**Kick-off: commercial floor cleaning robot**

A rental firm places cleaning machines in cafes, shops, hotels and clinics, and wants a robot that sweeps, vacuums and mops by itself. Its units change sites often, are run by untrained staff and come back knocked about. We plan 2,000 a year, at a build cost of about €1,900.

**Size and handling**
- It passes a 500 mm gap between tables and can turn round there.
- It is no higher than 430 mm, to run under benches.
- It weighs at most 30 kg empty. Two people carry it over steps.

**Work**
- It carries 10 kg of water and mops for at least an hour per fill.
- It sweeps for 2.5 h per charge, at an average of 142 W from a 25.6 V battery.
- It holds 0.8 litres of dirt and takes litter up to 12 mm high. Clinics need its exhaust air finely filtered.
- It mops a path at least 280 mm wide and sweeps up to the skirting board.
- It reaches 0.7 m/s on open floor.
- It crosses 10 mm carpet with everything wet held clear.

**Safety and surroundings**
- It stops short of a stair edge whichever way it drives.
- It stands still on a wet 8 degree ramp with the power off.
- Noise stays below 70 dB(A).
- IEC 63327 applies.

**Dock**
The firm's docks stay. Two charging pads are 72 mm apart, 126 mm above the floor. The fill and drain nozzles are 72 mm apart, 83 mm above the floor, with fill on the left seen from the dock. All are sprung and reach 15 mm into the robot's outline.

**Upkeep**
Site staff change or empty whatever wears or fills up, without tools.

**Making it**
We assemble and test in house. Within reach are suppliers for castings, forgings, machining, mouldings, rubber, extrusions, springs, sheet metal, foam, spinning, printed parts and electronics.

**Design reasoning**

**What a full robot asks of its wheels**

I assume 24 kg empty. With 10 kg of water the robot weighs 34 kg, or 334 N. On the 8 degree ramp it pulls downhill with 334 × sin 8° = 46 N. Wet tile may give a friction of only 0.3, so grip rather than motor torque governs ramps and stopping. The other load cases are a two-person lift (24 kg × 9.81 / 2 = 118 N a side), knocks on the shell, and spilt water above the electrics.

**A round body for a 500 mm gap**

A square body 420 mm wide sweeps a circle of about 594 mm as it turns, so it would jam between the tables. A drum of 420 mm turns about its wheels, which lie 26 mm ahead of its centre. Its rear then swings at 236 mm, a circle of 472 mm. The drum wins, though it cleans corners less well.

**Dry head between the wheels, wet deck behind**

Sweeping must come before mopping. The dry roller would be wider ahead of the wheels, but the side brushes need that floor. Their tufts already pass 8 mm from the roller's rubber skirt. So the roller, 134 mm long, sits between the wheels, and the brushes feed it. The skirt is open in front to a height of 14 mm, which admits 12 mm litter.

Behind the wheels the mop has the full width: a 326 mm roller and a 334 mm squeegee.

**Hub motors and sprung arms**

A geared motor beside each wheel would need the space that the dry head's 204 mm hood fills. Hub motors avoid this. Each gives 3 N m on a 70 mm radius, so the pair pushes with 86 N.

Each wheel hangs on a 5 mm steel trailing arm. A spring presses it down with 68 N (2.44 N/mm × 28 mm), and the robot stands on rubber upper stops. A wheel can drop 13 mm into a dip. Even without the arm's weight, spring and wheel assure 68 + 23 = 91 N on each tyre, so wet grip is 2 × 91 × 0.3 = 55 N. Braking forward, or parked nose downhill, the tyre's drag turns the arm about its pivot (56 mm up, 70 mm ahead) and lightens the tyre to 91 / (1 + 0.3 × 56 / 70) = 73 N, which leaves 44 N. Spring-applied brakes hold 4 N m each, or 114 N at the tyres, whenever power is off.

**Water at the sides, dirt in the middle**

With the tanks one behind the other, water would move from end to end during mopping and change the load on the casters. I put clean water on one side and waste on the other, with the dust box between. A full clean tank moves the centre of mass only 5 kg × 114 mm / 29 kg = 20 mm sideways, against wheels 140 mm out.

The tanks stand on a 3 mm aluminium deck. Each hangs about 34 mm outside its side frame: 50 N × 34 mm over a section of 330 mm³ gives 5 MPa. One moulded well surrounds tanks and dust box and is sealed to the deck, so spills leave by two drains.

**Two fans**

One fan for both heads would draw wet air through the fine filter. The dry fan moves 15 l/s through a 34 mm duct, at 16.5 m/s. Its pleated filter has 0.17 m², so the air crosses the paper at 0.09 m/s. A small moist-air blower draws 5 l/s through the waste tank's 19 mm inlet pipe, at 18 m/s.

For the noise limit, the dry fan sits in a rubber sleeve under a housing with foam and two baffles.

**A wet deck that stays level**

On a single hinge, roller and squeegee would meet the floor unequally. Parallel links of 60 mm keep both level. A self-locking actuator raises the deck 15 mm for carpet. When it is lowered, a slotted eye lets the deck ride the floor under its own weight.

A 6.3:1 gear motor and gears of 17, 35 and 27 teeth turn the mop at 480 / 1.59 = 302 rpm, with about 1 N m. The dry roller has a 2.25:1 belt: 2,500 rpm becomes 1,110, and 0.15 N m becomes 0.34.

**Seeing, touching and stopping**

A lidar turret above the lid sees all round except for 7 degrees behind the stop button. A depth camera, a range bar, sonars and line lasers watch ahead. The bumper moves 4 mm and then lands on rubber. It is a touch sensor for slow approach.

With 44 N of grip forward the robot slows at 1.3 m/s². From 0.8 m/s it needs 0.25 m plus reaction, inside the 0.31 m at which the camera first sees the floor. Without that view it runs at 0.3 m/s and needs 35 mm, or about 40 mm with reaction. Backward it keeps to 0.1 m/s. The stop button cuts the drives and lets the brakes fall in.

**Where 2,000 a year puts the money**

A die-cast or moulded chassis would need a large tool for each change. I use laser-cut sheet: 3 mm aluminium plates joined by 2 mm galvanised side frames.

Shells, tanks and air housings have double curves or many features, so they are moulded, with draft and walls mostly of 2 to 3 mm. To save tools and set-ups, one side panel serves both sides, one tank top both tanks and one idle spindle both rollers. The shell's wall is in four pieces, each moulded face first. Their material is PC-ABS, for knocks; that it survives them isn't shown, and needs drop and impact tests.

The mop's hood has a constant section with a water gallery, so it is an aluminium extrusion. Its end pieces are PBT-GF30, which keeps its bearing seats in water. The wet deck's pins and both rollers' spindles are stainless steel.

**Bought units and their leads**

Motors, fans, pumps, sensors, casters and the 25.6 V, 15 Ah battery are bought. Leads run through grommets and round the outside of the tank well, with slack at the arms and the wet deck. A stretch hose joins the squeegee to the waste tank.

**Building and servicing it**

The base plate takes brush motors, sensors and dry head. The side frames follow with trays, arms and wheels, then bumper, wet deck, upper deck, tank well, electronics, battery and shells. Tanks, dust box, lid and side brushes come last.

In use, tanks and dust box lift out by wire handles. The dry roller drops out behind a magnetic guard. The mop draws out to the left after two thumb screws.

**Check against the brief**

- Gap: met. It is 424 mm over the tufts, and the shell turns within 472 mm. The soft tufts then sweep 514 mm, and bend aside at table legs.
- Height: met, 411 mm.
- Mass: met on the estimate of 24 kg; to be weighed. The lift by a grip in each side panel, at 118 N, is to be tested.
- Water: met only with both tanks counted. The floats stop each tank at 5 litres of its 5.8, or 10 kg in all. A fill is 5 kg of clean water; if the buyer means 10 kg of that, both tanks must double. In a robot 380 mm high the tanks would be 31 mm lower and lose 0.8 litres each (31 mm over 260 cm²), which leaves 8.4 kg.
- Mopping time: met by calculation. 5 l at 50 ml/min lasts 100 min; 384 Wh at 250 W lasts 1.5 h.
- Sweeping time: 384 Wh / 142 W = 2.7 h; the average draw is to be tested.
- Dirt: met, 1.2 litres. Litter of 12 mm fits under the 14 mm front; its pick-up and the fine filter are to be tested. The wet fan's air passes only a foam, so not all the exhaust is finely filtered: missed. That fan needs a water-repellent fine filter of about 0.06 m² (5 l/s at 0.09 m/s) at its outlet, behind a hatch in the rear shell through which site staff can change it by hand; its room among the hoses is to be checked and the back pressure tested.
- Mop width: met, 326 mm. A strip of 47 mm beside each wall stays unmopped.
- Skirting: the tufts reach only 2 mm past the shell; to be tested.
- Speed: met, 0.8 m/s where the camera sees sound floor.
- Stairs: forward, the centre sensor leads the trailing caster by 63 mm, which is enough. Backward the lead is 31 mm, so at 0.3 m/s, which needs 33 mm on 55 N of grip, the rear caster might just reach the edge. Until that caster has swung round after driving forward, the lead is only 7 mm. The controller therefore holds reversing to 0.1 m/s, which stops in 5 mm (3 mm of braking and 2 mm of reaction): met by calculation, and to be tested at an edge.
- Carpet: met for clearance, 15 mm of lift; climbing its edge with full tanks is to be tested. The dry head neither lifts nor floats, so that test must include its skirt and roller; if they catch, it needs a lift of its own.
- Ramp: met by calculation with the nose uphill, at least 55 N against 46 N, but missed with it downhill, where only 44 N is sure, even at the assumed friction of 0.3. Before release the wheel springs must press harder or the arms' pivots lie lower. At 0.25 the robot would slide the sooner, so this is to be tested. The tyres are soft and grooved to add grip, though they wear faster. Driving up a wet ramp has little grip to spare and is to be tested.
- Noise and IEC 63327: to be tested.
- Dock: met. Pads and couplings lie at the given places, 11 and 6 mm inside the outline.
- Upkeep: met for tanks, filter and mop. The dry roller, squeegee blade and side brushes also come off by hand, but from below, so tipping the robot for them is to be tested. Each side brush hangs on one knurled thumb screw, since a socket screw would need a tool; that it stays tight, and still turns by hand, is to be tested. Missed for the battery, and for the tyres, casters and dry roller's belt, which come off only with tools.
- Cost: not costed; parts, tools and assembly must be added up against the €1,900 before release. The sheet chassis and shared mouldings serve it.

A battery change is a workshop job, with the top ring and front shell off. I'd keep the front shell unbroken, but ask the buyer: is that enough, or must the front get a hatch that opens by hand? Worn tyres are a workshop job too, since each belongs to a hub motor held by an axle nut, and so are the casters and the belt, whose motor bracket is screwed down; the buyer must say whether that will do.

The model below doesn't have the wet fan's fine filter and its hatch yet, nor the change that the ramp needs. To do:
1. Find room for that filter and work out the hatch; release waits for both.
2. Get the buyer's answer on the battery before ordering the front shell's tool, on the clean water before ordering the tanks' tools, and on the tyres, casters and belt before release.
3. Choose stronger wheel springs or lower the arms' pivots, so that the robot also holds on the ramp nose downhill; release waits for this too.

design.py (build123d, millimetres) builds the pieces and their assembly, and ends with product, the parts list, where each made piece names the folder of its shop programs. Its other words: bodies: what moves as one, the first standing still; joins: how the copies of a body hold; joints: a tree, each at 0 in the pose drawn; stops: copies that meet at the end of a range; loops: pins that close a linkage; couples: gears, screws, belts and cables; followers: pushed along until they touch; rolls: how it runs on the floor; springs: their two ends; cables: drawn only; order: each copy with the way it comes from, and how far; show: about six seconds of the product at work; along: threaded on before the wire is fixed; carries: the load of its use; yearly: how many are made in a year; spec: the ratings, loads, sizes and flows of such a product; drives: what moves each axis; tools: tool points with their payload. Part 1 of 5:

FILE: design.py
"""Compact commercial floor cleaning robot: sweeps, vacuums and mops. It drives toward -y; left is -x."""
import math

from build123d import *


# Drum
R, WALL, THIN = 210, 3, 2.5  # outside radius, wall of the shells, wall of the inner mouldings
RI, DRAFT, SHUT_OFF = R - WALL, 0.6, 3.5  # least draft, and the lean of edges along which a mould's halves shut on each other
COVE, ROOT = THIN / 2, 0.7  # radii in the mouldings' inside corners, and at the roots of their ribs and bosses
HEM, EAVE, RING_TOP, LID_TOP, TURRET_TOP = 33, 371, 384, 395, 411
SEAM, GAP = 44, 0.2  # the side panels reach to y = SEAM; half the gap between two shells
LID_R, LID_FLAT, LID_EDGE = 199.5, 150, 391
HINGE_Y, HINGE_Z, HINGE_HALF, HINGE_LUG, HINGE_PIN_L, HINGE_SEAT, HINGE_BORE = 176, 388, 64, 8, 18, 4.1, 4.2
LID_REAR, LID_TAIL, LID_OPEN = 170, 20, 100  # the lid's rear edge; how far its tail reaches behind the pins
MAGNET_D = 6
TURRET_D, FLANGE_D, FLANGE_TOP, LIDAR_Y = 67, 88, 397.5, -120
VISOR_Z, VISOR_TOP, VISOR_FOOT, LIGHT_TOP, LIGHT_FOOT = 343.5, 160.5, 126, 179.5, 150.5  # height, then half widths
LIGHT_ANGLE, LIGHT_Z, LIGHT_SEAT = 47.5, 357, 203  # seat of the light boards
SLOT_Z, BEZEL_W, BEZEL_H, BEZEL_RIM = 235, 213, 44, 10.7
CAMERA_Z, CAMERA_W, CAMERA_H = 156, 64, 18
SONAR_X, SONAR_Z, SONAR_W, SONAR_H = 61.5, 120.5, 41, 43
EDGE_Z = 118
BUMPER_LOW, BUMPER_HIGH, BUMPER_HALF, BUMPER_ARC = 40.5, 79.5, 200, 72.3
BUMPER_R, BUMPER_AHEAD, BUMPER_TRAVEL, RIB_START = 205.5, 6, 4, 28.3
JAMB_Y, LAND = 54.5, 1  # the bumper's opening ends, and the edge windows' chamfers run out, in lands
OVAL_X, OVAL_Z, OVAL_W, OVAL_H = 58, 53.5, 55, 16
PEG_X, PEG_Z, PEG_SEAT, PEG_WALL, PEG_L, PEG_D, PEG_END = 97, 61, -177, -157, 14, 7, 2.5  # the bumper's guides, and their ends behind the frames
GRIP_LOW, GRIP_HIGH, GRIP_PAD, GRIP_HALF, GRIP_FLOOR = 197, 234, 275, 38, 189
TRAY_R, TRAY_Z = 178, 17
SHELL_TOP = EAVE - 2 * GAP  # of the rear shell and side panels, whose gate stubs lie under the ring
VENT_Z, VENT_Y, ARCH_X, ARCH_TOP = 198, 201, 158, 88  # exhaust, and the arches through which the wet deck is served
DOCK_Y, DOCK_HALF, DOCK_TOP, DOCK_X, COUPLING_Z, CONTACT_Z = 194, 60, 147, 36, 83, 126  # plate of the dock fittings
STOP_Y, STOP_SEAT, STOP_WELL, ROCKER_Y = 125, 381, 36, 84  # the stop button stands 13 mm out of the lid, 9 when pressed, and hides 7 degrees astern from the lidar
EXHAUST_X, EXHAUST_Z, EXHAUST_D, EXHAUST_BORE, SPOUT_Y = 168, 135, 24, 18, 94  # the wet fan's hose, and the mouth of its spout in the rear shell

# Chassis
PLATE, SHEET, STOUT, LIP = 3, 2, 3, 20  # aluminium plate, steel sheet, sheet of the trays that carry the castors, width of a flange
BASE, DECK, PLATE_R = 37, 153, 203.5  # undersides of the plates
BASE_TOP, DECK_TOP = BASE + PLATE, DECK + PLATE
BASE_END, REAR_START = 44, 130  # the wet deck hangs between these
WHEEL_ROOM = 175  # the base plate and the side trays leave the wheels room out to here
FRAME_IN = 78
FRAME_OUT = FRAME_IN + SHEET
SHELF, SHELF_FRONT, REAR_SHELF, REAR_SHELF_FRONT = 71, -177, 58, 122  # undersides and front edges of battery tray and rear tray
BUFFER_T, BUFFER_Z, STOP_BUFFER = 8, 62, 3  # rubber behind the bumper, and over each suspension arm
BATTERY_Y, BATTERY_Z, BATTERY_SIZE = -94.5, 80, (150, 139, 70)  # it slides out forward, over the bumper
MAST_Y, MAST_LOW, MAST_TOP, MAST_LEG, STANDOFF = -167, 163, 366, 24, 10  # front face, lower edge and top of the sensor bracket; how far back its legs reach
DOOR_Y, DOOR_TAB_X, DOOR_TAB_W = MAST_Y - SHEET, 60, 12  # front face of the battery door, and its tabs in the battery tray
BOARD_W, BOARD_T, BOARD_INSET = 140, 1.6, 5
POWER_Z, POWER_H, CONTROL_Z, CONTROL_H = 195, 60, 278, 96
MODULE_Y, MODULE_Z, SPEAKER_Y = -88, 108, -90  # wheel driver and computer; speaker
GROMMET_D, CABLE_WAY, CABLE_WAY_D, TUBE_WAY, TUBE_WAY_D = 22, (8, 91), 16, (148, COUPLING_Z), 30
SOCKETS = {  # x and z of the sockets on the power board, then on the controller
    "battery": (0, 176), "wheel driver": (24, 175), "mop motor": (55, 183), "fan": (55, 195), "dry motor": (55, 207), "wet fan": (49, 219), "stop button": (-57, 206),
    "computer": (-28, 175), "charge": (-55, 187), "main switch": (-50, 174), "link out": (-34, 219), "link in": (-22, 237), "actuator": (26, 237), "left tank": (-44, 319), "right tank": (44, 319), "battery data": (16, 313),
    **{f"{hand} {name}": (s * 55, 246 + 12 * row) for s, hand in ((-1, "left"), (1, "right")) for row, name in enumerate(("rear", "brush", "floor", "sonar", "CAN", "light"))}}

# Running gear
WHEEL_D, TYRE_W, WHEEL_X, AXLE_Y = 140, 34, 140, -26
AXLE_Z = WHEEL_D / 2
ARM_X, ARM_T, ARM_REACH, PIVOT_Z, TAB_Z, DROOP = 108, 5, 70, 56, 106, 10.7
PIVOT_Y = AXLE_Y - ARM_REACH
SPRING_X, BLOCK_X, BLOCK_SIZE, BLOCK_SCREW, BUSH_D, PIVOT_D, PIVOT_SPIGOT = 92, 96, (21, 40, 35), 13, 14, 11.96, 11.03
TIE_Z, TIE_GAP = 69.5, BLOCK_X - BLOCK_SIZE[0] / 2 - FRAME_OUT  # screws and spacers that tie each block to its frame
CASTER_Y, CASTER_D, CASTER_W, TRAIL = -148, 50, 18, 16
CASTER_PLATE, CASTER_HOLES = 2.5, 26
TAIL_Y, TAIL_D, TAIL_W, TAIL_TRAIL = 165, 40, 14, 12  # rear castor

# Sweeping
BRUSH_X, BRUSH_Y, BRUSH_R, BRUSH_PHASE, TUFT_SLOPE, TUFT_D, TUFT_TOE = 125, -141, 82, -76, 19, 3, 5  # the tufts meet the floor at BRUSH_R
HUB_D, HUB_LOW, HUB_ARM = 34, 21, 45
DRY_Y, DRY_R, DRY_HALF, HOOD_HALF, HOOD_LOW = -42, 27, 67, 101.5, 16
HEX, DRY_SOCKET, DRIVE_BEARINGS, CHAMBER_R = 10, 7.5, (71, 81), 31  # across the spindles' flats; the roller's sockets; the drive spindle's bearings
DRY_SHOULDER, BELT_X, BELT_W, BELT_CENTRES, BELT_ANGLE, PULLEY_TEETH = 78, -92.5, 10, 58.65, 37, (16, 36)
DRY_MOTOR_Y = DRY_Y + BELT_CENTRES * math.cos(math.radians(BELT_ANGLE))
DRY_MOTOR_Z = DRY_R + BELT_CENTRES * math.sin(math.radians(BELT_ANGLE))
DRY_MOTOR_X, MOTOR_FOOT, BELT_SLACK, BELT_TAKE_UP = -72.5, (0, 21), 7, 1  # the motor's face, its bracket's foot, and how far that slides forward and back
DUCT_D, DUCT_BORE, THROAT_TOP = 38, 34, 52.5
DUCT_LOW = THROAT_TOP + 0.9  # the duct seats on the radius at its spigot's root

# Mopping
MOP_Y, MOP_R, MOP_HALF, DECK_HALF, COVER_X = 76, 25, 163, 165, 192
MOP_HOOD_W, MOP_HOOD_TOP, MOP_SHOULDER = 57, 62, 148
MODULE, PINION_TEETH, IDLER_TEETH, GEAR_TEETH, GEAR_X, GEAR_W = 1, 17, 35, 27, 169, 7
IDLER_Z = MOP_R + MODULE * (GEAR_TEETH + IDLER_TEETH) / 2
PINION_Z = IDLER_Z + MODULE * (IDLER_TEETH + PINION_TEETH) / 2
DRIP_Y, DRIP_Z, DRIP_INLET = 68, 55, -40  # gallery in the hood
SQUEEGEE_Y, SQUEEGEE_HALF, SQUEEGEE_W, BLADE_T, BLADE_H = 116.5, 167, 17, 2, 22
NOZZLE_X, NOZZLE_Y, HOSE_D, HOSE_BORE = -98, 119.5, 25, 20  # the suction hose and its clip stand clear of the hood
LINK, LIFT, LINK_Y, LINK_Z, LINK_PITCH, PIN_D, YOKE_TOP = 60, 15, 86, 78, 26, 6, 13
# The lift pin lies in a slot of the actuator's eye, and the actuator runs on after the deck has met the floor: the deck then follows 2.5 mm of dip and 7 mm of rise.
FLOAT, OVERRUN = 7, 2
LINK_SLOPE = math.degrees(math.asin(LIFT / 2 / LINK))
ROOT_Y, ROOT_Z = LINK_Y - LINK * math.cos(math.radians(LINK_SLOPE)), LINK_Z + LIFT / 2
ANCHOR_Y, ANCHOR_Z, ACTUATOR_X = 139, 138, 58
ACTUATOR_L = math.hypot(ANCHOR_Y - LINK_Y, ANCHOR_Z - LINK_Z)
STROKE = ACTUATOR_L - math.hypot(ANCHOR_Y - LINK_Y, ANCHOR_Z - LINK_Z - LIFT)

# Tanks and air
TANK_LOW, TANK_TOP, CAP_X, CAP_D = DECK_TOP + 3, 377, 116, 90
TANK = [(52, -124, 12), (147, -124, 25), (183, -62, 60), (183, 62, 60), (147, 124, 25), (52, 124, 12)]  # 5.8 litres to the brim, 5 to the float valves
FILL_PORT, VALVE_PORT, AIR_PORT, PORT_D, PORT_BORE, SOCKET_D = (98, 101), (137, 97), (146, 52), 26, 22, 31
BOX_FRONT, BOX_REAR, BOX_HALF, BOX_TOP, INLET_TOP, OUTLET_Y = -67, 63, 47, 329, 313, 39  # 1.2 litres up to the inlet's mouth
FILTER_Y, FILTER_SIZE = -21, (82, 80, 38)  # above the dirt, behind a mesh; its 0.17 m2 of paper pass the air at 0.09 m/s
# The suction fan serves the dry head alone: 15 l/s enter the skirt's open front at 8 m/s, the roller throws the litter into the throat, and it rises in the duct at 16 m/s.
# The wet fan serves the squeegee alone: 5 l/s carry the water up the 19 mm inlet pipe at 18 m/s, and its 6 kPa clear a pipe that is full (3.6 kPa).
# Behind a baffle the air slows to 3 m/s and drops the water; a foam demister takes out spray and froth, and the fan blows out through the rear shell.
OUTLET_D, OUTLET_BORE, WET_FAN_D, WET_FAN_HOLES = 29, 25, 58, 23.5
WELL_TOP, WELL_GAP, WELL_WALL, LEVEL_Y, LEVEL_Z = 371.2, 2.2, THIN, -100, 287  # the wall round the tanks, and the level sensors on it
FAN_Y, FAN_D, FAN_H, MUFFLER_FRONT, MUFFLER_REAR, MUFFLER_TOP = 108, 66, 60, 67, 186, 234
MANIFOLD = [(27, 21, 8), (27, 133, 12), (-27, 133, 12), (-27, 21, 8)]
MANIFOLD_LOW, FEED_PUMP, DRAIN_PUMP, PUMP_PORT = 131, (0, 140), (-DOCK_X, 147), COUPLING_Z - REAR_SHELF - STOUT

TOP, FRONT, SIDE = Plane.XY, Plane.XZ, Plane.YZ
UP, DOWN, AHEAD, BACK, RIGHT, LEFT = (0, 0, 1), (0, 0, -1), (0, -1, 0), (0, 1, 0), (1, 0, 0), (-1, 0, 0)
CUT, KEEP, SIDES = Mode.SUBTRACT, Mode.INTERSECT, (-1, 1)


def sin(degrees):
    return math.sin(math.radians(degrees))


def cos(degrees):
    return math.cos(math.radians(degrees))


def tan(degrees):
    return math.tan(math.radians(degrees))


def rect(u0, u1, v0, v1, r=0):
    return [(u0, v0, r), (u1, v0, r), (u1, v1, r), (u0, v1, r)]


def centred(u, v, w, h, r=0):
    return rect(u - w / 2, u + w / 2, v - h / 2, v + h / 2, r)


def flipped(corners):
    return [(-c[0], *c[1:]) for c in corners]


def symmetric(half):
    """A whole outline from its right half."""
    return half + flipped(half)[::-1]


def pairs(*points):
    """Each point on the left and on the right."""
    return [(s * p[0], *p[1:]) for p in points for s in SIDES]


def ring_of(u, v, radius, count, start=0):
    return [(u + radius * cos(start + 360 * k / count), v + radius * sin(start + 360 * k / count)) for k in range(count)]


def spots(z, way, points):
    """Seats of screw heads at one height, facing up or down."""
    return [((x, y, z), way) for x, y in points]


def flanks(x, points, sides=SIDES, inward=False):
    """Seats of screw heads on the flanks, at (y, z)."""
    return [((s * x, y, z), (-s if inward else s, 0, 0)) for y, z in points for s in sides]


def facing(y, way, points):
    """Seats of screw heads on an upright wall, at (x, z)."""
    return [((x, y, z), way) for x, z in points]


def beyond(seats, grip):
    """Seats of the nuts on the far side of what the screws grip."""
    return [(tuple(Vector(at) - Vector(way) * grip), tuple(-v for v in way)) for at, way in seats]


BROW_AT, PANEL_AT, BEZEL_AT = 140, 180, 195  # how far ahead of the axis the drafted outlines have their true size
# Outlines on the front, as (x, z, corner radius)
BEZEL = centred(0, SLOT_Z, BEZEL_W, BEZEL_H, 14)
PANEL = symmetric([(174.5, 90, 4), (164.5, 149, 16), (46, 149, 12), (39, 177.5, 17)])
CAMERA = centred(0, CAMERA_Z, CAMERA_W, CAMERA_H, 4)
SONAR = centred(SONAR_X, SONAR_Z, SONAR_W, SONAR_H, 7)
EDGE = [(141.5, EDGE_Z - 21, 0.8), (155, EDGE_Z - 13, 1.5), (155, EDGE_Z + 13, 1.5), (141.5, EDGE_Z + 21, 0.8)]
OVAL = centred(OVAL_X, OVAL_Z, OVAL_W, OVAL_H, 7.8)
VISOR = symmetric([(VISOR_FOOT, VISOR_Z), (VISOR_TOP, EAVE), (VISOR_TOP, EAVE + 30)])
BROW = symmetric([(LIGHT_FOOT, VISOR_Z, 8), (LIGHT_TOP, EAVE), (LIGHT_TOP, EAVE + 40)])
LIGHT = [(VISOR_FOOT + 0.4, VISOR_Z), (LIGHT_FOOT, VISOR_Z, 8), (LIGHT_TOP, EAVE), (VISOR_TOP + 0.4, EAVE)]
VENT, DOCK_WINDOW = centred(0, VENT_Z, 100, 70, 10), rect(-DOCK_HALF + 6, DOCK_HALF - 6, COUPLING_Z - 17, DOCK_TOP - 5, 8)

# Where things are screwed
LUG_T, LUG_W = 3, 16
FRONT_LUGS, REAR_LUGS, DECK_LUGS = pairs((36, -192), (160, -111)), pairs((36, -191), (128, -147)), pairs((121, -154))
PANEL_LUGS, PANEL_DECK_LUGS = pairs((35, -192)), pairs((22, -196))
PANEL_BOSSES = [(x, z, y) for x, y, z in pairs((20, -195, 108), (112, -160, 120))]  # x, z, y of the seat
POSTS, MAGNETS, GROMMETS = pairs((98, -164), (98, 164)), pairs((70, -170)), pairs((101, -139), (65, 166))
SIDE_WELLS, REAR_WELLS = pairs((18, -186)), pairs((72, -172))
HOOD_BOSSES, GUARD_PEGS = pairs((91, DRY_Y - 24), (66, DRY_Y + 39)), pairs((48, DRY_Y + 42))
FRONT_CLIFFS, SIDE_CLIFFS, REAR_CLIFFS = pairs((67, -172)) + [(0, -195.5)], pairs((184, -55.5)), pairs((58, 184.5))
CLIFFS = [(x, y, 0) for x, y in FRONT_CLIFFS] + [(x, y, 90) for x, y in SIDE_CLIFFS] + [(x, y, 0) for x, y in REAR_CLIFFS]  # x, y and turn
RECEIVERS, REAR_RECEIVERS, SWITCHES = pairs((OVAL_X, -181)), pairs((11, 183)), pairs((93, -168))
LASER_ANGLE, LASER_R = 45, 187
MANIFOLD_BOSSES, MUFFLER_BOSSES = pairs((29.5, 46), (29.5, 78)), pairs((39, MUFFLER_FRONT + 10), (39, 140))
COVER_BOSSES, CASE_BOSS = [(MOP_Y - 23, 34), (MOP_Y - 23, 78)], (MOP_Y + 24, 72)
HOOD_PORTS = [(MOP_Y + s * 23.5, MOP_HOOD_TOP - 5) for s in SIDES]
TIES, TIE_SUNK, TIE_SINK = [(PIVOT_Y + s * BLOCK_SCREW, TIE_Z) for s in SIDES], 0.5, 10  # the heads lie under the blocks' faces, clear of the arms
FEET, SHOULDERS = [(-140, -150, -84), (-94, -150, -84), (33.5, 24, 43), (141, 133, 164), (156, 133, 164)], [(-110, -122, -58), (-70, -122, -58), (53, 41, 65), (146, 135, 156)]  # flanges of the side frames: y of the screw, from, to
BOARD_HOLES = [(x, z + s * (h / 2 - BOARD_INSET)) for z, h in ((POWER_Z, POWER_H), (CONTROL_Z, CONTROL_H)) for s in SIDES for x, in pairs((BOARD_W / 2 - BOARD_INSET,))]
SENSOR_HOLES, DOOR_HOLES = pairs((25, CAMERA_Z)) + [(x, SONAR_Z + s * 8) for x, in pairs((SONAR_X,)) for s in SIDES], pairs((33, MAST_LOW + 9))
TURRET_BOSSES, LIDAR_HOLES = ring_of(0, LIDAR_Y, 37, 4, 45), ring_of(0, LIDAR_Y, 22, 3, 90)
SIDE_LUGS, SIDE_DECK_LUGS = ([(s * y, x) for x, y in points for s in (1, -1)] for points in (PANEL_LUGS, PANEL_DECK_LUGS))
LOW_LUGS = FRONT_LUGS + SIDE_LUGS + flipped([(x, -y) for x, y in REAR_LUGS])
HIGH_LUGS = DECK_LUGS + SIDE_DECK_LUGS + [(x, -y) for x, y in DECK_LUGS]
WELLS = [(s * y, x) for x, y in SIDE_WELLS for s in (1, -1)] + [(x, -y) for x, y in REAR_WELLS]

SCREWS = {  # name: standard, seats
    "Frame screw": ("ISO7380 M4x8", spots(BASE, DOWN, pairs(*[(FRAME_OUT - 13, f[0]) for f in FEET]))),
    "Deck screw": ("ISO7380 M4x8", spots(DECK_TOP, UP, pairs(*[(FRAME_IN + 13, f[0]) for f in SHOULDERS]))),
    "Battery tray screw": ("ISO7380 M4x6", flanks(FRAME_OUT, [(y, SHELF - 10) for y in (-143, -126, -68)])),
    "Rear tray screw": ("ISO7380 M4x6", flanks(FRAME_OUT, [(y, REAR_SHELF - 8.5) for y in (141, 168)])),
    "Sensor bracket screw": ("ISO7380 M4x6", flanks(FRAME_OUT + SHEET, [(-154, 110), (-154, 136)])),
    "Battery door screw": ("ISO7380 M4x6", facing(DOOR_Y, AHEAD, DOOR_HOLES)),
    "Motor bracket screw, thread lock": ("ISO7380 M4x6", spots(BASE, DOWN, [(BELT_X + s * 6, 13) for s in SIDES])),
    "Low shell screw": ("ISO7380 M4x10", spots(BASE - LUG_T, DOWN, LOW_LUGS)),
    "High shell screw": ("ISO7380 M4x10", spots(DECK_TOP + LUG_T, UP, HIGH_LUGS)),
    "Lower tray screw": ("ISO7380 M4x10", spots(BASE - THIN, DOWN, WELLS)),
    "Caster screw": ("ISO7380 M4x6", spots(SHELF - CASTER_PLATE, DOWN, ring_of(0, CASTER_Y, CASTER_HOLES, 4, 45))),
    "Post screw": ("ISO7380 M5x12", spots(DECK, DOWN, POSTS)),
    "Ring screw": ("ISO7380 M5x12", spots(EAVE + WALL, UP, POSTS)),
    "Pivot block screw": ("ISO7380 M5x12", spots(BASE, DOWN, pairs(*[(BLOCK_X, PIVOT_Y + s * BLOCK_SCREW) for s in SIDES]))),
    "Tie screw": ("ISO10642 M4x30", flanks(BLOCK_X + BLOCK_SIZE[0] / 2 - TIE_SUNK, TIES)),
    "Arm spring stud": ("ISO4762 M6x8", spots(TAB_Z, UP, pairs((SPRING_X, AXLE_Y)))),
    "Brush motor screw": ("ISO7380 M3x8", spots(BASE, DOWN, pairs(*ring_of(BRUSH_X, BRUSH_Y, 11, 2, 45)))),
    "Floor sensor screw": ("ISO7380 M3x8", [((x + s * 5, y, z), DOWN) for z, points in ((BASE, RECEIVERS + SWITCHES), (REAR_SHELF, REAR_RECEIVERS)) for x, y in points for s in SIDES]),
    "Cliff sensor screw": ("ISO7380 M3x8", spots(BASE_TOP, UP, [p for x, y, turn in CLIFFS for p in ring_of(x, y, 8, 2, turn)])),
    "Pump screw": ("ISO7380 M3x8", spots(REAR_SHELF, DOWN, ring_of(*FEED_PUMP, 10, 2, 45) + ring_of(*DRAIN_PUMP, 10, 2, 45))),
    "Wet fan screw": ("ISO7380 M3x8", spots(DECK_TOP, UP, ring_of(-AIR_PORT[0], AIR_PORT[1], WET_FAN_HOLES, 3))),
    "Module screw": ("ISO7380 M3x8", flanks(FRAME_IN, [(MODULE_Y + a * 35, MODULE_Z + b * 25) for a in SIDES for b in SIDES], inward=True)),
    "Dry motor screw, thread lock": ("ISO7380 M3x8", flanks(STOUT - DRY_MOTOR_X, ring_of(DRY_MOTOR_Y, DRY_MOTOR_Z, 13, 3, 90), (-1,))),
    "Mop motor screw": ("ISO7380 M3x8", flanks(DECK_HALF + WALL, ring_of(MOP_Y, PINION_Z, 14, 3, 90), (1,))),
    "Line laser screw": ("ISO7380 M3x8", spots(DECK_TOP, UP, pairs(*ring_of(LASER_R * sin(LASER_ANGLE), -LASER_R * cos(LASER_ANGLE), 6, 2, LASER_ANGLE)))),
    "Speaker screw": ("ISO7380 M3x8", spots(BASE, DOWN, pairs((16, SPEAKER_Y)))),
    "Sensor screw": ("ISO7380 M3x8", facing(MAST_Y, BACK, SENSOR_HOLES)),
    "Range bar screw": ("ISO7380 M3x8", facing(MAST_Y + SHEET, BACK, pairs((55, SLOT_Z)))),
    "Lidar screw": ("ISO7380 M3x8", spots(MAST_TOP - SHEET, DOWN, LIDAR_HOLES)),
    "Board screw": ("ISO7380 M3x8", facing(MAST_Y + STANDOFF + BOARD_T, BACK, BOARD_HOLES)),
    "Panel screw": ("TAPPING 2.9x9.5", [((x, y, z), BACK) for x, z, y in PANEL_BOSSES]),
    "Turret screw": ("TAPPING 2.9x9.5", spots(RING_TOP - WALL, DOWN, TURRET_BOSSES)),
    "Gear cover screw": ("TAPPING 2.9x9.5", flanks(GEAR_X + GEAR_W + 1 + THIN, COVER_BOSSES, (1,)) + flanks(DECK_HALF, [CASE_BOSS], (1,), True)),
    "Bumper screw": ("TAPPING 3.5x25", facing(PEG_WALL + SHEET + PEG_END, BACK, pairs((PEG_X, PEG_Z)))),
    "Hood screw": ("TAPPING 3.5x13", spots(BASE_TOP, UP, HOOD_BOSSES)),
    "Manifold screw": ("TAPPING 2.9x9.5", spots(DECK_TOP, UP, MANIFOLD_BOSSES)),
    "Fan housing screw": ("TAPPING 2.9x9.5", spots(DECK, DOWN, MUFFLER_BOSSES)),
    "End plate screw": ("ISO7380 M4x12", flanks(DECK_HALF + WALL, HOOD_PORTS, (1,))),
    "Deck bracket screw": ("TAPPING 3.5x9.5", spots(MOP_HOOD_TOP + SHEET, UP, pairs((34, LINK_Y + 1), (64, LINK_Y + 1)))),
    "Squeegee screw": ("TAPPING 3.5x9.5", facing(MOP_Y + MOP_HOOD_W / 2 + THIN, BACK, [(x, 44) for x in (-135, -45, 45, 135)])),
}


def seats(*names):
    return [seat for name in names for seat in SCREWS[name][1]]


NUTS = {  # self-clinching M4 nuts: their seats
    "Left frame nut": [n for n in beyond(seats("Frame screw", "Deck screw"), PLATE + SHEET) + beyond(seats("Sensor bracket screw"), 2 * SHEET) + flanks(FRAME_IN, TIES, inward=True) if n[0][0] < 0],
    "Right frame nut": [n for n in beyond(seats("Frame screw", "Deck screw"), PLATE + SHEET) + beyond(seats("Sensor bracket screw"), 2 * SHEET) + flanks(FRAME_IN, TIES, inward=True) if n[0][0] > 0],
    "Base plate nut": spots(BASE_TOP, UP, [p for p in LOW_LUGS + WELLS if p[1] < BASE_END]),
    "Rear plate nut": spots(BASE_TOP, UP, [p for p in LOW_LUGS + WELLS if p[1] > BASE_END]),
    "Upper deck nut": spots(DECK, DOWN, HIGH_LUGS),
    "Sensor bracket nut": beyond(seats("Battery door screw"), 2 * SHEET),
}
THUMB_SCREWS = flanks(DECK_HALF + WALL, HOOD_PORTS, (-1,))
BRUSH_SCREWS = spots(HUB_LOW, DOWN, pairs((BRUSH_X, BRUSH_Y)))
CLINCH_HOLE, CLEAR_3, CLEAR_35, CLEAR_4, CLEAR_5, PILOT_29, PILOT_35 = 5.4, 3.4, 4, 4.5, 5.5, 2.3, 2.7


# Features

def strokes(corners, grow=0):
    """Lines and arcs of an outline given by (u, v, corner radius), moved outward by grow."""
    points = [Vector(c[0], c[1]) for c in corners]
    hand = math.copysign(1, sum(a.cross(b).Z for a, b in zip(points, points[1:] + points[:1])))
    turns = []
    for k, p in enumerate(points):
        a, b = (p - points[k - 1]).normalized(), (points[(k + 1) % len(points)] - p).normalized()
        angle = math.atan2(a.cross(b).Z, a.dot(b))
        p = p + Vector(a.Y + b.Y, -a.X - b.X) * (hand * grow / (1 + a.dot(b)))
        r = max(corners[k][2] + grow * hand * math.copysign(1, angle), 0.4) if corners[k][2:] and corners[k][2] else 0
        reach = r * math.tan(abs(angle) / 2)
        turns.append((p - a * reach, p + (b - a).normalized() * (r / math.cos(angle / 2) - r), p + b * reach) if r else (p,))
    runs = []
    for turn, following in zip(turns, turns[1:] + turns[:1]):
        runs += [turn] * (len(turn) == 3) + [(turn[-1], following[0])] * ((turn[-1] - following[0]).length > 1e-4)
    return runs


def outline(corners, plane=TOP, offset=0, grow=0):
    lifted = [[plane.from_local_coords((p.X, p.Y, offset)) for p in run] for run in strokes(corners, grow)]
    return Wire([Edge.make_line(*run) if len(run) == 2 else Edge.make_three_point_arc(*run) for run in lifted])


def prism(corners, plane, a, b, draft=0, grow=0):
    """An outline swept from a to b along the plane's normal; with draft it narrows toward b."""
    if draft:
        return Solid.make_loft([outline(corners, plane, a, grow), outline(corners, plane, b, grow - abs(b - a) * tan(draft))], ruled=True)
    return Solid.extrude(Face(outline(corners, plane, a, grow)), plane.z_dir * (b - a))


def rod(at, way, d, length, draft=0):
    start = Plane(at, z_dir=way)
    return Solid.make_cone(d / 2, d / 2 - length * tan(draft), length, start) if draft else Solid.make_cylinder(d / 2, length, start)


def drum(radius, low=0, high=440, y=0):
    return Solid.make_cylinder(radius, high - low, Plane((0, y, low), x_dir=BACK, z_dir=UP))


def patch(corners, inner, outer, grow=0, y=0, true_at=None, draft=-DRAFT):
    """The part of the drum's front between two radii that an outline covers. With true_at it has draft, and its true size that far ahead of the axis."""
    cover = prism(corners, FRONT, 60, 220, draft, grow + (true_at - 60) * tan(draft)) if true_at else prism(corners, FRONT, 10, 260, grow=grow)
    return (drum(outer, y=y) - drum(inner, y=y)) & cover


def hoop(profile):
    """A profile of (radius, z, corner radius) all round the drum's axis."""
    return Solid.revolve(Face(outline(profile, SIDE)), 360, Axis.Z)


def funnel(corners, *steps):
    """A chamfered opening in the drum's front: steps of (radius, grow) from the outside in."""
    wires = [outline(corners, FRONT, 260, steps[0][1])]
    for radius, grow in steps:
        wires.append(Wire([Edge.make_spline([(p.X, -math.sqrt(radius**2 - p.X**2), p.Z) for p in edge.positions([k / 8 for k in range(9)])])
                           for edge in outline(corners, FRONT, 0, grow).order_edges()]))
    return Solid.make_loft(wires + [outline(corners, FRONT, 60, steps[-1][1])], ruled=True)


def pad(corners, plane, a, b, draft=0, grow=0, mode=Mode.ADD):
    if draft:
        add(prism(corners, plane, a, b, draft, grow), mode=mode)
    else:
        extrude(Face(outline(corners, plane, a, grow)), amount=b - a, dir=plane.z_dir, mode=mode)


def pocket(corners, plane, a, b, draft=0, grow=0):
    pad(corners, plane, a, b, draft, grow, CUT)


def bosses(places, d, length, draft=0, mode=Mode.ADD):
    add([rod(at, way, d, length, draft) for at, way in places], mode=mode)


def bores(places, d, length, draft=0):
    bosses(places, d, length, draft, CUT)


def holes(places, d, reach=8):
    """Through holes on the screws' axes."""
    bores([(Vector(at) - Vector(way) * reach, way) for at, way in places], d, 2 * reach)


def turned(profile, mode=Mode.ADD):
    """A profile of (radius, z, corner radius) turned about z."""
    revolve(Face(outline(profile, FRONT)), Axis.Z, mode=mode)


def inside_corners(piece, where=lambda p: True):
    """The sharp hollow edges of a moulding whose middles lie there."""
    sides = {}
    for face in piece.faces():
        for edge in face.edges():
            sides.setdefault(edge, []).append((face, edge))
    found = []
    for (first, edge), (second, _) in (pair for pair in sides.values() if len(pair) == 2 and where(pair[0][1] @ 0.5)):
        if first.normal_at(edge @ 0.5).cross(second.normal_at(edge @ 0.5)).dot(edge % 0.5) < -sin(50):
            found.append(edge)
    return found


def level(z):
    return lambda p: abs(p.Z - z) < 0.01


def tub(corners, plane, a, b, draft, grow, radius):
    """A drafted prism whose edges are rounded at b."""
    solid = prism(corners, plane, a, b, draft, grow)
    return solid.fillet(radius, solid.faces().sort_by(Axis(plane.origin, plane.z_dir * (b - a)))[-1].edges())


def tube(outer, inner, low, high):
    turned(rect(inner / 2, outer / 2, low, high))


def bend(plane, corner, leg_u, leg_v, a, b, t=SHEET):
    """A square bend in sheet with an inner radius of one thickness: its outer corner and its two legs, from a to b."""
    (u, v), du, dv = corner, math.copysign(t, leg_u), math.copysign(t, leg_v)
    pad([(u, v, 2 * t), (u + leg_u, v), (u + leg_u, v + dv), (u + du, v + dv, t), (u + du, v + leg_v), (u, v + leg_v)], plane, a, b)


# Shells. Each is drawn facing -y, about the drum's axis.

def shell_wall(top=EAVE):
    """The drum's wall; its edges slope a little, for draft."""
    return hoop([(RI, HEM), (R, HEM + 0.15), (R, top - 0.15), (RI, top)])


def gate_pad(y, z):
    """A flat on a sloping edge, where the gate is cut off."""
    return prism(rect(-5, 5, y - 2.5, y - 0.1), TOP, z - 0.5, z + 0.5)


def front_half():
    return prism(rect(-R - 1, R + 1, -R - 1, -SEAM - GAP), TOP, 0, EAVE + 1)


def lugs(points, low, slotted=True):
    """Lugs that slide over or under a plate."""
    for x, y in points:
        add(prism(centred(x, low + LUG_T / 2, LUG_W, LUG_T), FRONT, -y - 6, -y + 40, -0.55, -12 * tan(0.55)) & drum(RI + 1))
        if slotted:
            pocket([(x - 2.2, y - 2.5, 2.1), (x + 2.2, y - 2.5, 2.1), (x + 2.4, y + 9), (x - 2.4, y + 9)], TOP, low - 1, low + LUG_T + 1)


def light_seat(side):
    return Plane((side * LIGHT_SEAT * sin(LIGHT_ANGLE), -LIGHT_SEAT * cos(LIGHT_ANGLE), LIGHT_Z), x_dir=(cos(LIGHT_ANGLE), side * sin(LIGHT_ANGLE), 0),
                 z_dir=(side * sin(LIGHT_ANGLE), -cos(LIGHT_ANGLE), 0))


def front_backing():
    """What stands behind the front wall: seats of the visor, light boards and sensor panel, and the panel's screw cups."""
    tips = prism(centred(0, EAVE, 2 * LIGHT_TOP + 2, 100), FRONT, 90, 220, -SHUT_OFF)
    parts = [patch(BROW, RI - 3, RI + 1, 2.5, true_at=BROW_AT) & tips, patch(PANEL, RI - THIN, RI + 1, 3.2, true_at=PANEL_AT), *[rod((x, y, z), AHEAD, 11.5, 25, -1) & drum(RI - 1) for x, z, y in PANEL_BOSSES]]
    return parts + [prism(centred(0, 0, 60, 30), light_seat(s), 0, 2) & prism(centred(light_seat(s).origin.X, LIGHT_Z, 20, 14), FRONT, 110, 170, -1, -0.5) for s in SIDES]


def make_front_shell():
    with BuildPart() as shell:
        add(front_backing())
        add(hoop([(0, HEM), (R, HEM), (R, EAVE - 0.3), (RI - 3, EAVE), (0, EAVE)]), mode=KEEP)
        add([gate_pad(-RI + 3, EAVE - 0.5), shell_wall() & front_half(), hoop([(RI - 6, HEM + 1.1), (RI + 1, HEM + 0.7), (RI + 1, BASE - 0.1), (RI - 6, BASE - 0.5)]) & front_half()])
        lugs(FRONT_LUGS, BASE - LUG_T)
        lugs(DECK_LUGS, DECK_TOP)
        add([patch(BROW, RI - 0.5, R + 5, true_at=BROW_AT), patch(PANEL, RI, R + 5, 0.7, true_at=PANEL_AT), patch(BEZEL, RI - 6, R + 5, 0.3, true_at=BEZEL_AT)], mode=CUT)
        add([patch(corners, RI - 6, R + 5, grow, true_at=140) for corners, grow in ((CAMERA, 0), *[(centred(x, SONAR_Z, SONAR_W, SONAR_H, 0.5), 4) for x, in pairs((SONAR_X,))], (EDGE, 4), (flipped(EDGE), 4))], mode=CUT)
        ends = symmetric([(BUMPER_HALF + 1, -40), (BUMPER_HALF + 1.3, -JAMB_Y), (R + 2, -JAMB_Y), (R + 2, -R - 2)])
        add(hoop([(RI - 1, BUMPER_LOW - 0.8), (R + 1, BUMPER_LOW - 1.1), (R + 1, BUMPER_HIGH + 1.1), (RI - 1, BUMPER_HIGH + 0.8)]) & prism(ends, TOP, HEM, BUMPER_HIGH + 5), mode=CUT)
        add([patch(centred(light_seat(s).origin.X, LIGHT_Z, 12, 6, 1), RI - 8, R, true_at=BROW_AT) for s in SIDES], mode=CUT)  # light from the boards
        bores([((x, y - THIN, z), AHEAD) for x, z, y in PANEL_BOSSES], 7.2, 30, -1)
        holes(seats("Panel screw"), CLEAR_3, 4)
    return shell.part


def rear_backing():
    return [prism(corners, FRONT, y, R, -2, WALL) & drum(RI + 1) for corners, y in ((VENT, VENT_Y - WALL), (DOCK_WINDOW, DOCK_Y + 0.5))]


def spout_vents():
    """The wet fan's way out, with a bar against fingers."""
    return [prism(centred(EXHAUST_X, EXHAUST_Z + s * 5, 17, 7.6, 3.7), FRONT, SPOUT_Y + 4, SPOUT_Y + 45, -DRAFT) for s in SIDES]


def make_rear_shell():
    with BuildPart() as shell:
        add([shell_wall(SHELL_TOP) & front_half(), gate_pad(-RI, SHELL_TOP - 0.5)])
        mouth = (EXHAUST_X, -SPOUT_Y, EXHAUST_Z)
        add([*rear_backing(), rod(mouth, AHEAD, EXHAUST_D + 3.2, 60, -0.55) & drum(RI + 1)])  # with the spout, which the hose enters as the shell goes on
        add(rod(mouth, AHEAD, EXHAUST_D - 0.2, 60, 0.55) & drum(RI), mode=CUT)
        pocket(VENT, FRONT, VENT_Y, R + 1, -2)
        fillet(inside_corners(shell, lambda p: p.Z < SHELL_TOP - 2), COVE)
        lugs(REAR_LUGS, BASE - LUG_T)
        lugs(DECK_LUGS, DECK_TOP)
        fillet(inside_corners(shell, lambda p: p.Z < DECK_TOP + LUG_T + 1 and math.hypot(p.X, p.Y) > RI - 0.1), ROOT)
        pocket(DOCK_WINDOW, FRONT, DOCK_Y, R + 1, -2)
        arch = rect(ARCH_X, R + 20, 0, ARCH_TOP, 12)
        add([prism(corners, FRONT, SEAM - 4, R, -1) for corners in (arch, flipped(arch))], mode=CUT)
        add([prism(centred(x, VENT_Z + 9 * k, 40, 4, 1.9), FRONT, VENT_Y - 5, VENT_Y + 1) for k in range(-3, 4) for x in (-23, 23)], mode=CUT)  # exhaust vents
        add(spout_vents(), mode=CUT)
        lead_in([(mouth, AHEAD)], EXHAUST_D - 0.2, 0.8)
    return shell.part


GRIP, THUMB_PAD = rect(-GRIP_HALF, GRIP_HALF, GRIP_LOW + 1, GRIP_HIGH - 1, 7), rect(-GRIP_HALF + 3, GRIP_HALF - 3, GRIP_HIGH - 1, GRIP_PAD, 6)


def grip_backing():
    return prism(GRIP, FRONT, GRIP_FLOOR - THIN, R, -2, THIN) & drum(RI + 1)


def grip_slots():
    """The fingers hook up through the roof, behind the wall; the driver reaches the lugs through the sill."""
    roof = prism(rect(2 - GRIP_HALF, GRIP_HALF - 2, GRIP_HIGH - 9, GRIP_HIGH + 6), FRONT, GRIP_FLOOR - 6, R, 3) & drum(RI - 2)
    return [roof, *[prism(centred(x, GRIP_LOW - 1, 9, 8), FRONT, GRIP_FLOOR - 6, 4.5 - y, 3) for x, y in PANEL_DECK_LUGS]]


PANEL_RIB_X, PANEL_RIB_Y, TONGUE_W, TONGUE_H = GRIP_HALF + 1.6, 193, 20, 8  # a pull on the grip passes along two ribs to the deck, and by a tongue to the top ring


def panel_tongue():
    """Stands behind the top ring's rim."""
    return patch(rect(-TONGUE_W / 2, TONGUE_W / 2, SHELL_TOP - THIN, SHELL_TOP + TONGUE_H, 2), RI - 0.2 - THIN, RI + 1, true_at=RI, draft=-1) - (drum(R, SHELL_TOP - 0.15) - drum(RI - 0.2))


def lug_pins():
    """The closed holes of a side panel's lugs."""
    return [rod((x, y, low + LUG_T + 1), DOWN, CLEAR_4, LUG_T + 2, -DRAFT) for points, low in ((PANEL_LUGS, BASE - LUG_T), (PANEL_DECK_LUGS, DECK_TOP)) for x, y in points]


def panel_wall():
    return shell_wall(SHELL_TOP) & prism(centred(0, 200, 2 * (SEAM - GAP), 400), FRONT, 200, 220, 1)


def panel_ribs():
    low, high = DECK_TOP + 1, SHELL_TOP - TONGUE_H
    deep = GRIP_FLOOR - THIN + 0.5
    crest = [(-R, low), (-PANEL_RIB_Y, low), (-PANEL_RIB_Y, GRIP_LOW + 8), (-deep, GRIP_LOW + 14), (-deep, GRIP_HIGH + 4), (-PANEL_RIB_Y, GRIP_PAD + 15), (6.5 - RI, high - 2), (6.5 - RI, EAVE), (-R, EAVE)]
    ribs = [rect(x - 0.75, x + 0.75, low + 0.5, high + 0.75) for x, in pairs((PANEL_RIB_X,))] + [centred(0, high, 2 * PANEL_RIB_X, 1.5)]
    return [prism(corners, FRONT, deep - 1, R, -DRAFT) & prism(crest, SIDE, -R, R) & drum(RI + 0.1) for corners in ribs]


def grip_boss():
    """The grip's back, blended into the wall."""
    with BuildPart() as boss:
        add([panel_wall(), grip_backing()])
        fillet(inside_corners(boss), WALL / 2)
    return boss.part


def make_side_panel():
    with BuildPart() as panel:
        add([panel_wall(), *panel_ribs()])
        fillet(inside_corners(panel, lambda p: math.hypot(p.X, p.Y) > RI - 0.1), ROOT)
        add([grip_boss(), panel_tongue(), gate_pad(0.2 + THIN - RI, SHELL_TOP + TONGUE_H - 0.4)])
        add(patch(THUMB_PAD, R - 0.8, R + 1, 2), mode=CUT)  # seam round the thumb pad
        add(patch(THUMB_PAD, R - 1, R + 0.3))
        lugs(PANEL_LUGS, BASE - LUG_T, False)
        lugs(PANEL_DECK_LUGS, DECK_TOP, False)
        add(prism(centred(0, DECK - LUG_T / 2 - 0.15, 33, LUG_T), FRONT, PLATE_R - 7, R, -0.55) & drum(RI + 1))  # ledge that carries the robot by its deck
        fillet(inside_corners(panel, lambda p: DECK - LUG_T - 1 < p.Z < DECK_TOP + LUG_T + 1 and math.hypot(p.X, p.Y) > RI - 0.1), ROOT)
        pocket(GRIP, FRONT, GRIP_FLOOR, R + 2, -2)
        fillet(inside_corners(panel, lambda p: abs(p.Y + GRIP_FLOOR) < 0.01 and abs(p.X) < GRIP_HALF + 0.1), COVE)
        add(funnel(GRIP, (R + 1, 3), (RI, -0.5)) - drum(RI + 0.1), mode=CUT)
        add([*grip_slots(), *lug_pins()], mode=CUT)
    return panel.part


def make_sensor_panel():
    with BuildPart() as panel:
        add(patch(PANEL, RI, R, true_at=PANEL_AT))
        add([funnel(corners, (R + 1, 4), (RI - 1, -1)) for corners in (SONAR, flipped(SONAR))], mode=CUT)
        add([funnel(corners, (R + 1, 4.5), (RI + LAND, 0), (RI - 1, -0.1)) for corners in (EDGE, flipped(EDGE))], mode=CUT)
        add([patch(CAMERA, R - 1.5, R + 1, 0.15), patch(CAMERA, RI - 1, R + 1, -2.5)], mode=CUT)
        add(patch(centred(0, CAMERA_Z - CAMERA_H / 2, 4, 1.5, 0.5), R - 1.5, R + 1), mode=CUT)  # room for the window's gate stub
        add([rod((x, y - THIN, z), AHEAD, 6.6, 25, -1) & drum(RI + 1) for x, z, y in PANEL_BOSSES])
        add([rod((x, y - THIN, z), AHEAD, PILOT_29 + 0.1, 20, DRAFT) & drum(RI) for x, z, y in PANEL_BOSSES], mode=CUT)
    return panel.part


def pane(corners, inner, outer, grow, y=0, true_at=None):
    with BuildPart() as window:
        add(patch(corners, inner, outer, grow, y, true_at))
    return window.part


def make_camera_window():
    return pane(CAMERA, R - 1.5, R, 0)


def make_edge_window():
    return pane(EDGE, RI - 1.5, RI, 3)


FOAM_T, FOAM_RIM = 3, 2.5
FOAM_ARC = [math.degrees(math.asin((SONAR_X + s * (SONAR_W / 2 + FOAM_RIM)) / RI)) for s in SIDES]


def make_sonar_cover():
    """Reticulated foam sheet, through which the sound passes; it is stuck round the inside of the panel."""
    start, end = FOAM_ARC
    plane = Plane((0, 0, 0), x_dir=(sin(start), -cos(start), 0), z_dir=(-cos(start), -sin(start), 0))
    with BuildPart() as cover:
        revolve(Face(outline(centred(RI - FOAM_T / 2, SONAR_Z, FOAM_T, SONAR_H + 2 * FOAM_RIM), plane)), Axis.Z, end - start)
    return cover.part


def make_slot_window():
    return pane(BEZEL, RI - 6, RI - 4, 4 - BEZEL_RIM)


def make_oval_window():
    return pane(OVAL, BUMPER_R - WALL - 1.5, BUMPER_R - WALL, 2.5, -BUMPER_AHEAD)


def make_right_light_guide():
    return pane(LIGHT, RI - 0.5, R, -GAP, true_at=BROW_AT)


def make_left_light_guide():
    with BuildPart() as guide:
        add(make_right_light_guide())
        mirror(about=SIDE, mode=Mode.REPLACE)
    return guide.part


def make_bezel():
    with BuildPart() as bezel:
        add([patch(BEZEL, RI - 1.8, R, true_at=BEZEL_AT, draft=DRAFT), patch(BEZEL, RI - 1.8, RI, 4), patch(BEZEL, RI - 4, RI - 1, -5.5)])
        add(funnel(BEZEL, (R + 0.5, -0.3), (RI - 2.5, -BEZEL_RIM)), mode=CUT)
    return bezel.part

def bumper_sweep(profile, start, end):
    """A profile of (radius, z, corner radius) swept round the bumper between two angles from straight ahead."""
    plane = Plane((0, -BUMPER_AHEAD, 0), x_dir=(sin(start), -cos(start), 0), z_dir=(-cos(start), -sin(start), 0))
    return Solid.revolve(Face(outline(profile, plane)), end - start, Axis((0, -BUMPER_AHEAD, 0), UP))


def bumper_ribs(inset):
    """The upper rib and the two wings of the lower one; with an inset, the hollows behind them."""
    def rib(low, high):
        root, crest, edge = BUMPER_R - inset, R + 0.6 - inset, 0.6 * inset
        return [(root - 1, low + edge), (root, low + edge), (crest, low + 5.5, 7.5 - inset), (crest, high - 5.5, 7.5 - inset), (root, high - edge), (root - 1, high - edge)]
    start, end = RIB_START + inset / 4, BUMPER_ARC + inset / 4
    return [bumper_sweep(rib(62, BUMPER_HIGH - 0.4), -end, end), *[bumper_sweep(rib(42.5, 61), *arc) for arc in ((start, end), (-end, -start))]]


def make_bumper():
    with BuildPart() as bumper:
        add(bumper_sweep([(BUMPER_R - WALL, BUMPER_LOW), (BUMPER_R, BUMPER_LOW + 0.15), (BUMPER_R, BUMPER_HIGH - 0.15), (BUMPER_R - WALL, BUMPER_HIGH)], -BUMPER_ARC, BUMPER_ARC))
        add([funnel(corners, (BUMPER_R + 0.5, 2), (BUMPER_R - 1.8, -0.3)).moved(Pos(0, -BUMPER_AHEAD, 0)) for corners in (OVAL, flipped(OVAL))], mode=CUT)
        end = [(BUMPER_R - 1, BUMPER_LOW + 0.1), (R + 0.3, BUMPER_LOW + 0.4), (R + 0.3, BUMPER_HIGH - 0.4), (BUMPER_R - 1, BUMPER_HIGH - 0.1)]
        add([bumper_sweep(end, a, a + 0.6) for a in (-BUMPER_ARC, BUMPER_ARC - 0.6)])
        add([*bumper_ribs(0), gate_pad(WALL - BUMPER_R - BUMPER_AHEAD, BASE_TOP + 0.6)])
        add(bumper_ribs(WALL), mode=CUT)
        add([patch(corners, BUMPER_R - 5, BUMPER_R + 1, 0, -BUMPER_AHEAD, 200) for corners in (OVAL, flipped(OVAL))], mode=CUT)
        inside = drum(BUMPER_R - 0.6, y=-BUMPER_AHEAD) + bumper_ribs(1.2)
        pegs = facing(PEG_WALL + SHEET - PEG_L, AHEAD, pairs((PEG_X, PEG_Z)))  # bosses of the guides, spring seats, stops and switch flags
        add([rod(at, way, 7.4, 25, -DRAFT) & inside for at, way in pegs])
        add([prism(centred(x, PEG_Z, 1.8, 14), FRONT, -PEG_SEAT, 200, -DRAFT) & inside for x, in pairs((PEG_X,))])
        add([prism(centred(x, PEG_Z + 7, 1.8, 9), FRONT, BUMPER_TRAVEL + 2.5 - PEG_WALL, 200, -DRAFT) & inside for x, in pairs((FRAME_OUT + 6,))])
        comb = [centred(x, BUFFER_Z, 1.8, 10) for x in range(-24, 25, 8)] + [centred(0, BUFFER_Z - 3, 48, 1.8)]  # meets the buffer
        add([prism(corners, FRONT, BUMPER_TRAVEL + BUFFER_T - SHELF_FRONT, 220, -DRAFT) & inside for corners in comb])
        add([prism(centred(x, BASE_TOP + 1.4, 8, 1.8), FRONT, 90, 125, -0.55) & inside for x, in pairs((171,))])  # runners, on which the wings slide over the base plate
        add([prism(centred(x, 48.5, 1.8, 6), FRONT, BUMPER_TRAVEL / 2 - y, 200, -DRAFT) & inside for x, y in SWITCHES])
        bores(pegs, PILOT_35 + 0.1, 11.5, DRAFT)
    return bumper.part


def tray_dish(inset):
    rim = R - 1.5 - 1.3 * inset
    return hoop([(TRAY_R - inset, TRAY_Z + inset), (197 - inset / 2, 23.2 + inset, 40), (rim, HEM - 1.4 + inset / 3), (rim, HEM + inset), (TRAY_R - 2 * inset, HEM + inset)])


def tray_room(half, end):
    return tray_dish(THIN) & prism(rect(-half, half, -R - 9, end), TOP, HEM + 5, 0, SHUT_OFF, 0.7 - THIN)


def lower_tray(half, end, wells, openings=()):
    """A section of the dished tray under the shells, with end walls, two screw wells and round openings (x, y, diameter)."""
    with BuildPart() as tray:
        add(tray_dish(0) & prism(rect(-half, half, -R - 9, end), TOP, HEM, 0, 1))
        add(tray_room(half, end), mode=CUT)
        add([rod((x, y, BASE), DOWN, 13, 25, -1) & (tray_dish(0) + drum(R, HEM - 1, BASE)) for x, y in wells])
        bores(spots(BASE - THIN, DOWN, wells), 8.6, 25, -1)
        holes(spots(BASE, UP, wells), CLEAR_4)
        for x, y, d in openings:
            bores(spots(HEM, DOWN, [(x, y)]), d, HEM, -1)
    return tray.part


SIDE_TRAY, REAR_TRAY = (SEAM - GAP, -100), (R + 9, -REAR_START - 4)  # half width and end of each section


def make_lower_tray_side():
    with BuildPart() as tray:
        add(lower_tray(*SIDE_TRAY, SIDE_WELLS))
        pocket(rect(-R, R, -WHEEL_ROOM, 0), TOP, HEM, 0, -1)  # the end walls stand clear of the wheel's hub cap
    return tray.part


def make_lower_tray_rear():
    return lower_tray(*REAR_TRAY, REAR_WELLS, [(0, -TAIL_Y, 70), *[(x, -y, 15) for x, y in REAR_CLIFFS]])  # for castor and cliff sensors


WELL = symmetric([(TANK[0][0], BOX_FRONT - 3, 3), *TANK, (TANK[0][0], BOX_REAR + 2, 3)])  # opening for the tanks and dust box


def ring_room():
    """Inside of the top ring."""
    profile = [(0, VISOR_Z - 40), (RI + 0.8, VISOR_Z - 40), (RI, RING_TOP - WALL - 1.5), (RI - 1.5, RING_TOP - WALL), (0, RING_TOP - WALL)]
    return hoop(profile)


def ring_underside():
    """All that lies below the ring's rim and visor."""
    return prism(centred(0, 0, 600, 600), TOP, 250, EAVE) - prism(VISOR, FRONT, 100, 300, grow=-GAP)


TAIL_STOP = HINGE_Y + LID_TAIL * cos(LID_OPEN) + (RING_TOP - HINGE_Z) * sin(LID_OPEN)  # the open lid's tail bears on the front wall of its well
TAIL_WELL, TAIL_FLOOR = rect(-HINGE_HALF - 0.3, HINGE_HALF + 0.3, TAIL_STOP, HINGE_Y + LID_TAIL + 1.5), HINGE_Z - LID_TAIL - 1
SCOOP, SCOOP_FLOOR = rect(188, R + 20, 14, 52, 6), 374  # under the lid's finger notches


def tail_well(wall=0):
    """Where the lid's tail dips as it opens; its rear corners follow the lid's rim."""
    return prism(TAIL_WELL, TOP, TAIL_FLOOR - wall, RING_TOP + 0.01 - wall / 3, -DRAFT, wall) & rod((0, 0, TAIL_FLOOR - wall), UP, 2 * (LID_R + 1 + wall), 40, -DRAFT)


def ring_backing():
    """What hangs under the ring: the opening's lip, cups for posts, magnets and stop button, and the tail's well."""
    lip = [(x, y, max(r, 6)) for x, y, r in WELL]
    return [prism(lip, TOP, RING_TOP - 1, SCOOP_FLOOR - THIN, 1, 3.8), *[rod((x, y, EAVE), UP, 15.6, 11, -1) for x, y in POSTS], *[rod((x, y, RING_TOP - 5), UP, MAGNET_D + 4, 3) for x, y in MAGNETS],
            rod((0, STOP_Y, STOP_SEAT - WALL), UP, STOP_WELL + 5.5, RING_TOP - STOP_SEAT + 2, -1), tail_well(WALL)]


def scoop_backing():
    return [prism(corners, TOP, SCOOP_FLOOR - THIN, RING_TOP - 2, -1, THIN) & drum(RI + 1) for corners in (SCOOP, flipped(SCOOP))]


def gate_pockets():
    """Room for the light guides' gate stubs, behind the rim's outer edge"""
    return [patch(centred(x, EAVE, 5, 1.4), RI - 1, R - 0.7) for x, in pairs((VISOR_TOP + 3.5,))]


def hinge_pins(d, start, length):
    return [rod((s * start, HINGE_Y, HINGE_Z), (s, 0, 0), d, length) for s in SIDES]


def lug_cores():
    return [prism(rect(*sorted((s * (HINGE_HALF + 3.5), s * (HINGE_HALF + HINGE_LUG - 1.7))), HINGE_Y - 1.5, HINGE_Y + 8), TOP, RING_TOP - WALL - 2 * COVE, HINGE_Z - 0.5, DRAFT) for s in SIDES]
